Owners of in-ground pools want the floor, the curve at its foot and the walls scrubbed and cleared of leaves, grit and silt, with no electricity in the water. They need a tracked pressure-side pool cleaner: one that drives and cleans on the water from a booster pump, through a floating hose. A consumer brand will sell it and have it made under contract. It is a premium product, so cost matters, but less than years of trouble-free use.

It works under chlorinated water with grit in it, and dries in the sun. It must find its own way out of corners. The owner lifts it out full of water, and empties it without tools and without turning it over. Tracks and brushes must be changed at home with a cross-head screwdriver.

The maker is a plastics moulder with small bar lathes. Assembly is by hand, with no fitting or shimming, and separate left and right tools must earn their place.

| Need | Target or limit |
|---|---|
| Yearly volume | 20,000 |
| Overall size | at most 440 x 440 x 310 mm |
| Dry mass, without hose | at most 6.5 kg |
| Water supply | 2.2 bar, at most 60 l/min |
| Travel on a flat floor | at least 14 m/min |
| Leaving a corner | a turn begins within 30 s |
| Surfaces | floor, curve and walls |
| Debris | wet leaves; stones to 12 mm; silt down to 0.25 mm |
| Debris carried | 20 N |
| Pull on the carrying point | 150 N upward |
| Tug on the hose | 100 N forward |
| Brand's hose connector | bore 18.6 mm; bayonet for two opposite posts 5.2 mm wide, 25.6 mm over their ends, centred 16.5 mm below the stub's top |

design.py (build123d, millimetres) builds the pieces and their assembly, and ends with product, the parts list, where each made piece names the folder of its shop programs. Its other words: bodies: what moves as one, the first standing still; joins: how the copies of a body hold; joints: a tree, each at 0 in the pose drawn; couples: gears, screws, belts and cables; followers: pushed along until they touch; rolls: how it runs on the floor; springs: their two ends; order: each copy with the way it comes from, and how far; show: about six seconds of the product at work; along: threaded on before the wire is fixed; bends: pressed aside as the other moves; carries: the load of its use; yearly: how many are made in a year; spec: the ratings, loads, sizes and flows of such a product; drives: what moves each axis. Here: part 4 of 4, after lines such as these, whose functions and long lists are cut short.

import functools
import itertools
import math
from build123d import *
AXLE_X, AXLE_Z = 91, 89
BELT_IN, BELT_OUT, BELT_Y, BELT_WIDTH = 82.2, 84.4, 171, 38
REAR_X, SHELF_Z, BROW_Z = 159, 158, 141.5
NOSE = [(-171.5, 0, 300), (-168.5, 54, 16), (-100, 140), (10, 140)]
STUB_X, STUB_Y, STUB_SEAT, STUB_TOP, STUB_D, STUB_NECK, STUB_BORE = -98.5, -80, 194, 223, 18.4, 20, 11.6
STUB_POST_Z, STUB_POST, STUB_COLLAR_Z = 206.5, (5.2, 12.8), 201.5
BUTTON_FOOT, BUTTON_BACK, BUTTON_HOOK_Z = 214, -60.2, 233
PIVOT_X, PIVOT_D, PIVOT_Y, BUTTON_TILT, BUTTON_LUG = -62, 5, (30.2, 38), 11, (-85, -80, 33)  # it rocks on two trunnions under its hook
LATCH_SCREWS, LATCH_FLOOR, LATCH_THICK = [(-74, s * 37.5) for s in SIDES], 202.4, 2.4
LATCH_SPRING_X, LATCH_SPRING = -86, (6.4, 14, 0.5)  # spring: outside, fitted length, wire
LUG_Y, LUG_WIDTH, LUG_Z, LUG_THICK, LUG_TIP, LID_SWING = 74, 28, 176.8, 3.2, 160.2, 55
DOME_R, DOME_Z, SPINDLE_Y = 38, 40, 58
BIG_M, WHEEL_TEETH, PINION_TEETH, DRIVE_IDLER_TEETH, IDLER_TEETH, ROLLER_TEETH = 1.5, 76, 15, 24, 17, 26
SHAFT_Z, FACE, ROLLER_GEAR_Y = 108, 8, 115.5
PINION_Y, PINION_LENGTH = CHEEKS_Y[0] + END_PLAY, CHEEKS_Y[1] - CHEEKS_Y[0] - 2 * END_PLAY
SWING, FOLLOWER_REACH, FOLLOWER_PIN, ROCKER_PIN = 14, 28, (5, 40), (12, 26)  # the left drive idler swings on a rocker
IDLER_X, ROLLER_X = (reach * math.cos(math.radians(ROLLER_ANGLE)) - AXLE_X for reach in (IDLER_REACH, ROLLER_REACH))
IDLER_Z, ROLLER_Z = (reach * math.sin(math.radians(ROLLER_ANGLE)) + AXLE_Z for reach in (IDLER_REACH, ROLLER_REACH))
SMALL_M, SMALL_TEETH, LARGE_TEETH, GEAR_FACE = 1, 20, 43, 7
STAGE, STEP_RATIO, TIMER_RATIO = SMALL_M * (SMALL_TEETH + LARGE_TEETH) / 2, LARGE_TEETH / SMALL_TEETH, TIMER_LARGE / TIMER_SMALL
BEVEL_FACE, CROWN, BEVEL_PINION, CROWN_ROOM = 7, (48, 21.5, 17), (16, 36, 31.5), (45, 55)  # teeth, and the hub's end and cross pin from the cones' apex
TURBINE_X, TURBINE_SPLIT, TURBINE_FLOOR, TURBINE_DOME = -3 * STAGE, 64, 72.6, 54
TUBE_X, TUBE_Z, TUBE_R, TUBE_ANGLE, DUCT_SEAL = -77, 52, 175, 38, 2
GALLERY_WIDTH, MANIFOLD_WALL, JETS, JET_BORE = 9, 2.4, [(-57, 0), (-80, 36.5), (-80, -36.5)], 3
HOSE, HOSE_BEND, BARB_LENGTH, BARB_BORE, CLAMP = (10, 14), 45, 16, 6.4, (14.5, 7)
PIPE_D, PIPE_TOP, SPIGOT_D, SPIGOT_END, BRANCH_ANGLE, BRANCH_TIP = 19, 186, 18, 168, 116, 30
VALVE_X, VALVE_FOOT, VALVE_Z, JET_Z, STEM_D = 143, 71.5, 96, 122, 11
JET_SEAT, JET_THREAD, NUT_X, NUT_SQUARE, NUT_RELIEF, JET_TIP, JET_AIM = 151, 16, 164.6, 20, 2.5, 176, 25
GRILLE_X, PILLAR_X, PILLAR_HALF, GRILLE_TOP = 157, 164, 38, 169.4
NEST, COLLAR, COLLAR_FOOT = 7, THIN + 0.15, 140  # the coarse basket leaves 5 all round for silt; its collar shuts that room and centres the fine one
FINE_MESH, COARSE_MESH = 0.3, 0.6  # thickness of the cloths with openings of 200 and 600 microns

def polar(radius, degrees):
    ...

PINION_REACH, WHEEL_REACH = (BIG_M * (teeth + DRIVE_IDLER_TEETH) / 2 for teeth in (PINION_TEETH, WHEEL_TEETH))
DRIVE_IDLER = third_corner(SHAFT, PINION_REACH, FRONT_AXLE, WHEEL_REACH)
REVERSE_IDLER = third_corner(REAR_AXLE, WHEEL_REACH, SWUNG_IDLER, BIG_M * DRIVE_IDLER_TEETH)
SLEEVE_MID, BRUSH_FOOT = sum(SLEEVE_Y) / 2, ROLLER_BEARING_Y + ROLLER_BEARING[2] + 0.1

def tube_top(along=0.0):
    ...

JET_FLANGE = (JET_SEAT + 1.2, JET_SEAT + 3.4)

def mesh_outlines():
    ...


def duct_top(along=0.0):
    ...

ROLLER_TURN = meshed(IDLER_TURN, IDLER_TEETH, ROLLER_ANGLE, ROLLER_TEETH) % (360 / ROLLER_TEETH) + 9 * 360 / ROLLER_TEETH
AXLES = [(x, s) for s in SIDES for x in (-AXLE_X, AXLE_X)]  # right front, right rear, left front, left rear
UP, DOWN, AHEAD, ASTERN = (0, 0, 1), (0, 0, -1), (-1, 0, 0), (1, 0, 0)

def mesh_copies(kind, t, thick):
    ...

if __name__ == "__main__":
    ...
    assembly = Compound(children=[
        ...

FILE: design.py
        *mesh_copies("back", NEST, COARSE_MESH),  # Coarse back mesh
    ])


# ---------------------------------------------------------------- the product

def made(material, finish, *names, **words):
    return {name: {"folder": name.lower().replace(" ", "_"), "material": material, "finish": finish, **words} for name in names}


def bought(name, *pieces, **words):
    return {piece: {"bought": name, **words} for piece in pieces}


def copies(name, *numbers):
    """Copies by their numbers; a single number n stands for 1 to n."""
    return [f"{name}-{k}" for k in (range(1, numbers[0] + 1) if len(numbers) == 1 else numbers)]


def put(names, way=None, travel=0, **words):
    return {"put": [names] if isinstance(names, str) else names, **({"from": list(way), "travel": travel} if way else {}), **words}


def group(name, way, travel, *inside, **words):
    """What is built aside, and then put in as one."""
    return [{"group": name, "steps": list(inside)}, put(f"@{name}", way, travel, **words)]


def hinge(name, at, axis, **words):
    return {"name": name, "type": "hinge", "on": "frame", "moves": name, "at": list(at), "axis": list(axis), **words}


def gears(follows, drive, ratio, *between):
    return {"follows": follows, "drive": drive, "ratio": ratio, "between": list(between)}


def bearing(name, k):
    return [f"{name} bearing inner ring-{k}", f"{name} bearing outer ring-{k}"]


NAVY, GREY, BLACK, NATURAL, STEEL, POM = "#1f3a68 plastic", "#b4b6b8 plastic", "#2b2b2c plastic", "#e8e6df plastic", "stainless steel", "acetal (POM)"
RIGHT, LEFT = (0, 1, 0), (0, -1, 0)
HANDS = [(1, "right", RIGHT), (2, "left", LEFT)]  # number of the copy, side, way out
WHEELS = ["right front wheel", "right rear wheel", "left front wheel", "left rear wheel"]
MESHES = {basket: copies(f"{basket} side mesh", 4) + copies(f"{basket} slope mesh", 2) + copies(f"{basket} back mesh", 2) for basket in ("Fine", "Coarse")}
TIMER = [("cross shaft", "Timer pinion-1"), *((f"{place} timer gear", f"Timer gear-{k}") for k, place in enumerate(("first", "second", "third", "fourth"), 1)), ("steering cam", "Steering cam-1")]
SHAFT_RPM = 30 * WHEEL_TEETH / PINION_TEETH  # 30 rpm at the wheels is 15.8 m/min
GAIN = 0.75 * STEP_RATIO ** 3  # torque, from the rotor to the cross shaft
A4 = {"material": "stainless steel 316", "finish": STEEL}

pieces = {
    **made("ASA", NAVY, "Top cover", "Lid shell", "Rear grille", "Canister pocket"),
    **made("ASA", GREY, "Fascia", "Release button"),
    **made("ABS", BLACK, "Chassis", "Side cover", "Wheel", "Gearbox tray", "Gearbox cover", "Turbine housing", "Turbine cover", "Feed pipe", "Jet manifold", "Manifold floor", "Venturi jet", "Vacuum tube half"),
    **made("PBT-GF30", BLACK, "Stub axle"),
    **made("PP", BLACK, "Roller core", "Brush hub", "Coarse basket", "Inlet duct"),
    **made("PP", BLACK, "Basket latch", flexible=True),
    **made("PP", GREY, "Fine basket"),
    **made("PC", "clear", "Clear liner", "Liner front", "Clear duct half"),
    **made("rubber EPDM", "#303031 rubber", "Track"),
    **made("TPE", "#38383a rubber", "Roller sleeve", "Side brush"),
    **made("foam", "black foam", "Duct seal", "Lid seal"),
    **made("foam", "#9a9c9e foam", "Right float", "Left float"),
    **made(POM, BLACK, "Right roller case", "Left roller case", "Centre bracket", "Inlet stub", "Flow valve", "Thrust jet", "Downforce turbine", "Rocker"),
    **made(POM, GREY, "Rear catch", flexible=True),
    **made(POM, NATURAL, "Latch bracket", "Roller gear", "Roller idler", "Turbine rotor", "Turbine pinion", "First gear", "Second gear", "Output gear", "Drive pinion", "Drive idler"),
    **made(POM, NATURAL, "Timer pinion", "Timer gear", "Steering cam", "Crown wheel", "Bevel pinion"),
    **made(POM, BLACK, "Valve block", threads=[{"male": False, "d": JET_THREAD, "pitch": 1.5, "from": [PILLAR_X, 0, JET_Z], "to": [JET_SEAT + 4.5, 0, JET_Z]}]),
    **made(POM, BLACK, "Jet nut", threads=[{"male": True, "d": JET_THREAD, "pitch": 1.5, "from": [0, 0, JET_FLANGE[1] + 1.4], "to": [0, 0, NUT_X - NUT_RELIEF]}]),
    **made("PP", "white plastic", *(f"{basket} {kind} mesh" for basket in MESHES for kind in mesh_outlines())),  # woven, 200 and 600 microns
    **made("stainless steel 316", STEEL, "Cross shaft", "Turbine shaft", "Spindle", "Roller shaft"),
    **made("stainless steel 316", STEEL, "Latch spring"),
    **bought("TAPPING 3.5x9.5", "Button screw", "Catch screw", "Valve screw", "Liner screw", **A4),
    **bought("TAPPING 4.2x13", "Grille screw", "Pocket screw", "Bracket screw", "Gearbox screw", "Manifold screw", "Tube screw", **A4),
    **bought("TAPPING 4.2x16", "Fascia screw", "Axle screw", "Case screw", "Mounting screw", "Idler screw", **A4),
    **bought("TAPPING 4.2x25", "Top cover screw", **A4),

    **bought("TAPPING 6.3x19", "Side cover screw", material="stainless steel 316", finish="blackened steel"),
    # These two turn: each has a nylon locking patch, and a hexagon or a cross pin carries the torque
    **bought("ISO7045 M5x12", "Brush screw", material="stainless steel 316", finish="blackened steel"),
    **bought("ISO7045 M4x8", "Spindle screw", **A4),
    # Wheel and roller bearings have acetal races and stainless balls, and run flooded without grease
    **bought("BEARING 6902", "Inboard bearing inner ring", "Inboard bearing outer ring", material=POM, finish=NATURAL),
    **bought("BEARING 6001", "Outboard bearing inner ring", "Outboard bearing outer ring", material=POM, finish=NATURAL),
    **bought("BEARING 6802", "Roller bearing inner ring", "Roller bearing outer ring", material=POM, finish=NATURAL),
    **bought("BEARING 686", "Turbine bearing inner ring", "Turbine bearing outer ring", **A4),
    **bought("ISO2338 8x30", "Lay pin", **A4),
    **bought("ISO2338 8x35", "Timer pin", **A4),
    **bought("ISO2338 3x12", "Gear pin", "Spindle pin", **A4),
    **bought("ISO2338 12x26", "Rocker pin", **A4),
    **bought("ISO2338 5x40", "Follower pin", **A4),
    **bought("DIN6799 6", "Roller clip", **A4),
    **bought("large washer ISO 7093 M5, 5.3 x 15 x 1.2", "Idler washer", grams=1.5, **A4),
    **bought("spacer sleeve 10 x 12 x 24, stainless", "Idler sleeve", grams=6.6, **A4),
    **bought("spacer sleeve 10 x 12 x 13, stainless", "Case sleeve", grams=3.6, **A4),
    **bought("shaft circlip DIN 471 20 x 1.2, groove 19 x 1.3", "Stub circlip", grams=1.3, **A4),
    **bought("flanged plain bush 8 x 10 x 10, flange 15, plastic", "Shaft bush", "Spindle bush", material=POM, finish="dark grey plastic", grams=0.6),
    **bought("round spacer M8 x 7, bore 8.4, outside 12, nylon", "Timer spacer", material="PA6", finish=NATURAL, grams=0.5),
    **bought("ORING 15x2", "Stub seal", material="rubber EPDM"),
    **bought("ORING 9x1.5", "Valve seal", material="rubber EPDM"),
    **bought("ORING 10x1.5", "Jet seal", material="rubber EPDM"),
    **bought("braided EPDM water hose 10 x 14, 10 bar, 120 long", "Motor hose", material="rubber EPDM", finish="black rubber", grams=11, tube=HOSE[1]),
    **bought("braided EPDM water hose 10 x 14, 10 bar, 220 long", "Rear hose", material="rubber EPDM", finish="black rubber", grams=20, tube=HOSE[1]),
    **bought("one-ear hose clamp 14.5, 7 wide", "Hose clamp", grams=2, **A4),
}

bodies = {
    "frame": ["Chassis-1"],
    "turbine": ["Turbine rotor-1", "Turbine shaft-1", "Turbine pinion-1", *copies("Turbine bearing inner ring", 2)],
    "first gear": ["First gear-1"],
    "second gear": ["Second gear-1"],
    "cross shaft": ["Cross shaft-1", "Output gear-1", "Timer pinion-1", *copies("Drive pinion", 2), *copies("Crown wheel", 2), *copies("Gear pin", 6)],
    **{name: [copy] for name, copy in TIMER[1:]},
    "rocker": ["Rocker-1", "Rocker pin-1", "Follower pin-1"],
    **{f"{side} drive idler": [f"Drive idler-{k}"] for k, side, _ in HANDS},
    "reverse idler": ["Drive idler-3"],
    **{name: [f"Wheel-{k}", f"Inboard bearing outer ring-{k}", f"Outboard bearing outer ring-{k}"] for k, name in enumerate(WHEELS, 1)},
    **{f"{side} idler": [f"Roller idler-{k}"] for k, side, _ in HANDS},
    **{f"{side} roller": [f"{name}-{k}" for name in ("Roller shaft", "Roller core", "Roller sleeve", "Roller clip", "Roller gear", "Roller bearing inner ring", "Brush hub", "Side brush", "Brush screw")] for k, side, _ in HANDS},
    **{f"{side} downforce": [f"{name}-{k}" for name in ("Spindle", "Bevel pinion", "Downforce turbine", "Spindle screw")] + copies("Spindle pin", 2 * k - 1, 2 * k) for k, side, _ in HANDS},
    "thrust jet": ["Thrust jet-1"],
    "flow valve": ["Flow valve-1", "Valve seal-1"],
    "release": ["Release button-1"],
    "canister": ["Lid shell-1", "Clear liner-1", "Liner front-1", "Lid seal-1", "Coarse basket-1", "Inlet duct-1", "Basket latch-1", "Fine basket-1", *copies("Liner screw", 4), *copies("Clear duct half", 2), *MESHES["Fine"], *MESHES["Coarse"]],
}

joins = [
    *[[a, b, "weld"] for a, b in (("Turbine cover-1", "Turbine housing-1"), ("Manifold floor-1", "Jet manifold-1"), copies("Vacuum tube half", 2), copies("Clear duct half", 2), ("Liner front-1", "Clear liner-1"),
                                  ("Clear duct half-1", "Liner front-1"), ("Clear duct half-2", "Liner front-1"), ("Inlet duct-1", "Coarse basket-1"), ("Basket latch-1", "Inlet duct-1"))],
    *[[mesh, f"{basket} basket-1", "overmould"] for basket in MESHES for mesh in MESHES[basket]],
    *[[name, "Jet manifold-1", "glue"] for name in ("Feed pipe-1", *copies("Venturi jet", 3))],
    *[["Duct seal-1", name, "glue"] for name in copies("Vacuum tube half", 2)],
    ["Lid seal-1", "Clear liner-1", "glue"],
    ["Fine basket-1", "Coarse basket-1", "snap"],
    ["Lid shell-1", "Basket latch-1", "snap"],
    ["Stub circlip-1", "Inlet stub-1", "snap"],
    *[[name, "Turbine shaft-1", "press"] for name in ("Turbine rotor-1", "Turbine pinion-1", *copies("Turbine bearing inner ring", 2))],
    ["Turbine bearing outer ring-1", "Turbine cover-1", "press"],
    ["Turbine bearing outer ring-2", "Turbine housing-1", "press"],
    *[[pin, "Cross shaft-1", "press"] for pin in copies("Gear pin", 6)],
    *[[pin, "Rocker-1", "press"] for pin in ("Rocker pin-1", "Follower pin-1")],
    *[[f"Spindle pin-{k}", f"Spindle-{(k + 1) // 2}", "press"] for k in range(1, 5)],
    *[[bush, "Gearbox tray-1", "press"] for bush in copies("Spindle bush", 4)],
    # The wheels' seats are left as moulded, so the fit runs from snug to tight; shoulders shut each ring in
    *[[f"{place} bearing outer ring-{k}", f"Wheel-{k}", "press"] for place in ("Inboard", "Outboard") for k in range(1, 5)],
    *[[f"Roller bearing outer ring-{k}", f"{side.title()} roller case-1", "press"] for k, side, _ in HANDS],
    *[[f"{side.title()} float-1", "Chassis-1", "press"] for _, side, _ in HANDS],
    *[[f"Side brush-{k}", f"Brush hub-{k}", "overmould"] for k in (1, 2)],
    *[[f"Roller sleeve-{k}", f"Roller core-{k}", "press"] for k in (1, 2)],
    *[[f"Hose clamp-{k}", name, "clamp"] for k, name in enumerate(["Motor hose-1"] * 2 + ["Rear hose-1"] * 2, 1)],
    *[[name, tail, "press"] for name, tail in (("Motor hose-1", "Feed pipe-1"), ("Motor hose-1", "Turbine cover-1"), ("Rear hose-1", "Jet manifold-1"), ("Rear hose-1", "Valve block-1"))],
]

joints = [
    *[hinge(name, (x, 0, SHAFT_Z), LEFT) for name, x in (("cross shaft", 0), ("second gear", -STAGE), ("first gear", -2 * STAGE), ("turbine", TURBINE_X))],
    *[hinge(name, (-STAGE * (k % 2), 0, SHAFT_Z), LEFT) for k, (name, _) in enumerate(TIMER[1:], 1)],
    hinge("rocker", (0, -PINION_Y, SHAFT_Z), LEFT, range=[0, SWING]),
    hinge("right drive idler", (DRIVE_IDLER[0], PINION_Y, DRIVE_IDLER[1]), LEFT),
    hinge("left drive idler", (DRIVE_IDLER[0], -PINION_Y, DRIVE_IDLER[1]), LEFT, on="rocker"),
    hinge("reverse idler", (REVERSE_IDLER[0], -PINION_Y, REVERSE_IDLER[1]), LEFT),
    *[hinge(name, (x, s * BELT_Y, AXLE_Z), LEFT) for name, (x, s) in zip(WHEELS, AXLES)],
    *[hinge(f"{side} idler", (IDLER_X, way[1] * ROLLER_GEAR_Y, IDLER_Z), RIGHT) for _, side, way in HANDS],
    *[hinge(f"{side} roller", (ROLLER_X, way[1] * SLEEVE_MID, ROLLER_Z), LEFT) for _, side, way in HANDS],
    *[hinge(f"{side} downforce", (0, way[1] * SPINDLE_Y, DOME_Z), UP) for _, side, way in HANDS],
    hinge("thrust jet", (JET_SEAT, 0, JET_Z), ASTERN, holds_by=["Jet seal-1", "Thrust jet-1"]),
    hinge("flow valve", (VALVE_X, 0, VALVE_Z), ASTERN, holds_by=["Valve seal-1", "Valve block-1"]),
    hinge("release", (PIVOT_X, 0, BUTTON_FOOT), LEFT, range=[0, BUTTON_TILT]),
    {"name": "canister", "type": "slide", "on": "frame", "moves": "canister", "at": [80, 0, SHELF_Z], "axis": list(UP), "range": [0, 150], "comes_out": True, "holds_by": "hand", "after": {"release": BUTTON_TILT}},
]

couples = [
    gears("second gear", "cross shaft", -STEP_RATIO, "Second gear-1", "Output gear-1"),
    gears("first gear", "second gear", -STEP_RATIO, "First gear-1", "Second gear-1"),
    gears("turbine", "first gear", -STEP_RATIO, "Turbine pinion-1", "First gear-1"),
    *[gears(follows, drive, -1 / TIMER_RATIO, wheel, pinion) for (drive, pinion), (follows, wheel) in zip(TIMER, TIMER[1:])],
    *[gears(f"{side} drive idler", "cross shaft", -PINION_TEETH / DRIVE_IDLER_TEETH, f"Drive idler-{k}", f"Drive pinion-{k}") for k, side, _ in HANDS],
    # These are the meshes of forward running; with the rocker swung, Drive idler-2 leaves Wheel-3 and drives Drive idler-3 instead
    *[gears(f"{side} front wheel", f"{side} drive idler", -DRIVE_IDLER_TEETH / WHEEL_TEETH, f"Wheel-{2 * k - 1}", f"Drive idler-{k}") for k, side, _ in HANDS],
    gears("reverse idler", "left rear wheel", -WHEEL_TEETH / DRIVE_IDLER_TEETH, "Drive idler-3", "Wheel-4"),
    *[{"follows": f"{side} rear wheel", "drive": f"{side} front wheel", "between": [f"Wheel-{2 * k}", f"Wheel-{2 * k - 1}"], "belt": f"Track-{k}"} for k, side, _ in HANDS],
    *[gears(f"{side} idler", f"{side} front wheel", WHEEL_TEETH / IDLER_TEETH, f"Roller idler-{k}", f"Wheel-{2 * k - 1}") for k, side, _ in HANDS],
    *[gears(f"{side} roller", f"{side} idler", IDLER_TEETH / ROLLER_TEETH, f"Roller gear-{k}", f"Roller idler-{k}") for k, side, _ in HANDS],
    *[gears(f"{side} downforce", "cross shaft", way[1] * CROWN[0] / BEVEL_PINION[0], f"Bevel pinion-{k}", f"Crown wheel-{k}") for k, side, way in HANDS],
]

PIN_WAY = (*polar(1, 180 / BEVEL_PINION[0]), 0)
CLIP_WAY = (-math.cos(math.radians(ROLLER_TURN)), 0, -math.sin(math.radians(ROLLER_TURN)))
DUCT_WAY = tuple(duct_top().z_dir)
INTO_MESH = [[-2.2 * SMALL_M, 0, 0], [0, 0, 60]]
BRANCH_WAY = (*polar(1, BRANCH_ANGLE), 0)
IDLER_WAY = (DRIVE_IDLER[0] / PINION_REACH, 0, (DRIVE_IDLER[1] - SHAFT_Z) / PINION_REACH)


def against(way):
    return [-v for v in way]


order = [
    put("Chassis-1"),
    *group("roller", AHEAD, 70, put("Centre bracket-1"), *[step for k, side, way in HANDS for step in group(f"{side} roller", way, 10, put(f"Roller core-{k}"), put(f"Roller sleeve-{k}", way, 110))]),
    put(copies("Bracket screw", 2), ASTERN, 16),
    put("Fascia-1", AHEAD, 50), put(copies("Fascia screw", 2), ASTERN, 20),
    # The plumbing is joined and tested on the bench, and goes in by its two ends
    *group("plumbing", UP, 170,
           put("Jet manifold-1"), put("Manifold floor-1", DOWN, 10), put(copies("Venturi jet", 3), UP, 12),
           put("Rear hose-1", ASTERN, 20), put(copies("Hose clamp", 3, 4), along="Rear hose-1"),
           *group("grille", UP, 40,
                  put("Rear grille-1"), put(copies("Rear catch", 2), AHEAD, 15), put(copies("Catch screw", 2), AHEAD, 12),
                  *group("valve", AHEAD, 25, put("Valve block-1"), *group("stem", ASTERN, 30, put("Flow valve-1"), put("Valve seal-1", ASTERN, 15))),
                  put(copies("Valve screw", 2), AHEAD, 12), put("Jet seal-1", ASTERN, 18), put("Thrust jet-1", ASTERN, 18), put("Jet nut-1", ASTERN, 25))),
    put(copies("Manifold screw", 2), UP, 16),
    *[put(copies("Grille screw", 2 * k - 1, 2 * k), way, 16) for k, _, way in HANDS],
    # Each shaft goes into the tray by itself: one hand slides its gears into mesh, the other pushes its pin in
    *group("gearbox", UP, 130,
           put("Gearbox tray-1"), put(copies("Spindle bush", 1, 3), UP, 50), put(copies("Spindle bush", 2, 4), DOWN, 12),
           *[step for k, side, _ in HANDS for step in group(f"{side} spindle", UP, 95, put(f"Spindle-{k}"), put(f"Bevel pinion-{k}", UP, 20), put(f"Spindle pin-{2 * k - 1}", PIN_WAY, 16))],
           put(copies("Spindle pin", 2, 4), PIN_WAY, 16),
           *group("cross shaft", UP, 60,
                  put("Cross shaft-1"), put("Crown wheel-1", RIGHT, 105), put("Crown wheel-2", LEFT, 110), put("Output gear-1", RIGHT, 60), put("Timer pinion-1", LEFT, 80), put(copies("Gear pin", 4), ASTERN, 30),
                  put("Timer gear-2", LEFT, 70), put("Timer gear-4", LEFT, 60), put("Timer spacer-1", LEFT, 50), put("Shaft bush-1", RIGHT, 38), put("Shaft bush-2", LEFT, 42)),
           *group("timer", None, 0, put("Timer gear-1"), put("Timer gear-3", LEFT, 10), put("Steering cam-1", LEFT, 10), path=INTO_MESH), put("Timer pin-1", LEFT, 40),
           put("Second gear-1", path=INTO_MESH), put("Lay pin-2", RIGHT, 35), put("First gear-1", path=INTO_MESH), put("Lay pin-1", RIGHT, 35),
           *group("water motor", None, 0,
                  put("Turbine housing-1"), put(bearing("Turbine", 2), LEFT, 20),
                  *group("rotor", LEFT, 45, put("Turbine shaft-1"), put("Turbine rotor-1", LEFT, 25), put(bearing("Turbine", 1), LEFT, 10)),
                  put("Turbine cover-1", LEFT, 20), put("Turbine pinion-1", RIGHT, 12), path=[[0, -14, 0], [0, 0, 70]]),
           put("Gearbox cover-1", UP, 40), put(copies("Gearbox screw", 4), UP, 20),
           put("Drive pinion-1", RIGHT, 22),
           *group("rocker", LEFT, 45, put("Rocker-1"), put("Follower pin-1", RIGHT, 30), put("Drive idler-2", IDLER_WAY, 35), put("Rocker pin-1", LEFT, 30), put("Drive pinion-2", against(IDLER_WAY), 30)),
           put(copies("Gear pin", 5, 6), ASTERN, 20),
           put("Motor hose-1", LEFT, 20), put(copies("Hose clamp", 2), along="Motor hose-1"), put("Feed pipe-1", against(BRANCH_WAY), 20)),
    put(copies("Mounting screw", 4), UP, 20),
    put(copies("Downforce turbine", 2), DOWN, 35), put(copies("Spindle screw", 2), DOWN, 20),
    *[step for (k, _, way), idler in zip(HANDS, (1, 3)) for step in (put(f"Idler sleeve-{k}", way, 28), put(f"Drive idler-{idler}", way, 22), put(f"Idler washer-{k}", way, 10), put(f"Idler screw-{k}", way, 20))],
    *group("vacuum tube", UP, 130, put("Vacuum tube half-1"), put("Vacuum tube half-2", LEFT, 20), put("Duct seal-1", tube_top().z_dir, 10)), put("Tube screw-1", UP, 16),
    put("Canister pocket-1", UP, 140), put(copies("Pocket screw", 2), UP, 16),
    put(["Right float-1", "Left float-1"], UP, 35),
    *group("top cover", UP, 110,
           put("Top cover-1"), put("Release button-1", DOWN, 90),
           *group("latch bracket", DOWN, 70, put("Latch bracket-1"), put("Latch spring-1", UP, 10)), put(copies("Button screw", 2), DOWN, 12),
           *group("stub", UP, 35, put("Inlet stub-1"), put("Stub seal-1", DOWN, 10), put("Stub seal-2", UP, 10)), put("Stub circlip-1", DOWN, 25)),
    put(copies("Top cover screw", 6), DOWN, 28),
    *[step for k, side, way in HANDS for step in (
        put(f"Roller shaft-{k}", way, 120), put(f"Roller clip-{k}", CLIP_WAY, 30), put(f"Roller gear-{k}", way, 30), put(f"Case sleeve-{k}", way, 18), put(f"Roller idler-{k}", way, 18),
        *group(f"{side} case", way, 30, put(f"{side.title()} roller case-1"), put(bearing("Roller", k), against(way), 22)), put(copies("Case screw", 2 * k - 1, 2 * k), way, 20),
        *group(f"{side} brush", way, 20, put(f"Brush hub-{k}"), put(f"Side brush-{k}", way, 25)), put(f"Brush screw-{k}", way, 20),
        put(copies("Stub axle", 2 * k - 1, 2 * k), way, 20), put(copies("Axle screw", *range(6 * k - 5, 6 * k + 1)), way, 20),
        *[step for n in (2 * k - 1, 2 * k) for step in group(WHEELS[n - 1], way, 70, put(f"Wheel-{n}"), put(bearing("Inboard", n), against(way), 45), put(bearing("Outboard", n), way, 20))],
        put(f"Track-{k}", in_place="wound"), put(f"Side cover-{k}", way, 25), put(copies("Side cover screw", 2 * k - 1, 2 * k), way, 32))],
    # The lid is hooked over the basket's lugs and swung shut
    *group("canister", UP, 160,
           *group("coarse basket", UP, 10, put(MESHES["Coarse"]), put("Coarse basket-1", DOWN, 120), put("Inlet duct-1", AHEAD, 30), put("Basket latch-1", AHEAD, 15)),
           *group("fine basket", DOWN, 130, put(MESHES["Fine"]), put("Fine basket-1", DOWN, 120)),
           *group("lid", None, 0,
                  put("Lid shell-1"),
                  *group("liner", DOWN, 110, put("Clear liner-1"), *group("clear duct", against(DUCT_WAY), 90, put("Liner front-1"), put("Clear duct half-1", DUCT_WAY, 10), put("Clear duct half-2", LEFT, 20)), put("Lid seal-1", DOWN, 10)),
                  put(copies("Liner screw", 4), DOWN, 12),
                  turn={"at": [REAR_X - 4, 0, LUG_Z], "axis": list(RIGHT), "angle": LID_SWING}, path=[[0, 0, 0.7], [20, 0, 0]])),
]

FEED = {"of": "water", "bar": 2.2, "in": [STUB_X, STUB_Y, STUB_TOP - 2]}
flows = [
    {**FEED, "out": [TURBINE_X + 16, TURBINE_DOME + 1, SHAFT_Z - 14], "bore": 2},
    *[{**FEED, "out": [x, y, TUBE_Z + 11], "bore": JET_BORE - 0.2} for x, y in JETS],
    {**FEED, "out": [JET_TIP - 5.5, 0.5, JET_Z], "open": {"flow valve": 0}, "shut": {"flow valve": 90}, "bore": 2.5},
]

loads = [
    {"on": "Top cover-1", "newtons": 150, "way": list(UP), "at": [NOSE[0][0] + 2, 0, BROW_Z + 10]},  # hauled out by the handle, full of water
    {"on": "Inlet stub-1", "newtons": 100, "way": list(AHEAD), "at": [STUB_X, STUB_Y, STUB_POST_Z]},  # a tug on the hose
    *[{"in": name, "bar": FEED["bar"]} for name in ("Feed pipe-1", "Jet manifold-1", "Valve block-1")],
]

product = {
    "name": "Tracked pressure-side pool cleaner",
    "yearly": 20000,
    "pieces": pieces,
    "bodies": bodies,
    "joins": joins,
    "joints": joints,
    "couples": couples,
    "followers": [{"joint": "rocker", "between": ["Follower pin-1", "Steering cam-1"], "toward": 1}],
    "springs": [{"copy": "Latch spring-1", "from": ["frame", [LATCH_SPRING_X, 0, LATCH_FLOOR]], "to": ["release", [LATCH_SPRING_X, 0, LATCH_FLOOR + LATCH_SPRING[1]]]}],
    "bends": [[catch, "Lid shell-1"] for catch in copies("Rear catch", 2)],
    # After the hose tails' losses, three jets pass 15 l/min at 16 m/s: 0.062 N m on the rotor at 1510 rpm, 0.13 stalled; the gears keep three quarters of it
    # At that speed the downforce turbines take 0.22 N m of the cross shaft, tracks and rollers the rest; stalled, no tooth bears more than 30 MPa
    "drives": [{"joint": "cross shaft", "by": ["Turbine housing-1", "Turbine rotor-1"], "rated": round(0.062 * GAIN, 2), "peak": round(0.13 * GAIN, 2), "speed": SHAFT_RPM * 6}],
    "rolls": {"along": list(AHEAD), "wheels": [[name, f"Wheel-{k}"] for k, name in enumerate(WHEELS, 1)], "driven_by": "right front wheel"},
    "carries": [{"on": ["Coarse basket-1"], "newtons": 20}],  # wet leaves and sand
    "order": order,
    "show": [{"move": {"cross shaft": 3.5 * 360 * ROLLER_TEETH / PINION_TEETH}, "seconds": 3, "steady": True}, {"move": {"thrust jet": 180, "flow valve": 90, "release": BUTTON_TILT}, "seconds": 0.8},
             {"move": {"canister": 150}, "seconds": 1.2}, {"move": {"canister": 0}, "seconds": 1}, {"move": {"release": 0}, "seconds": 0.3}],
    "spec": {"size": [390, 390, 270], "grams": 5500, "flows": flows, "loads": loads},
}
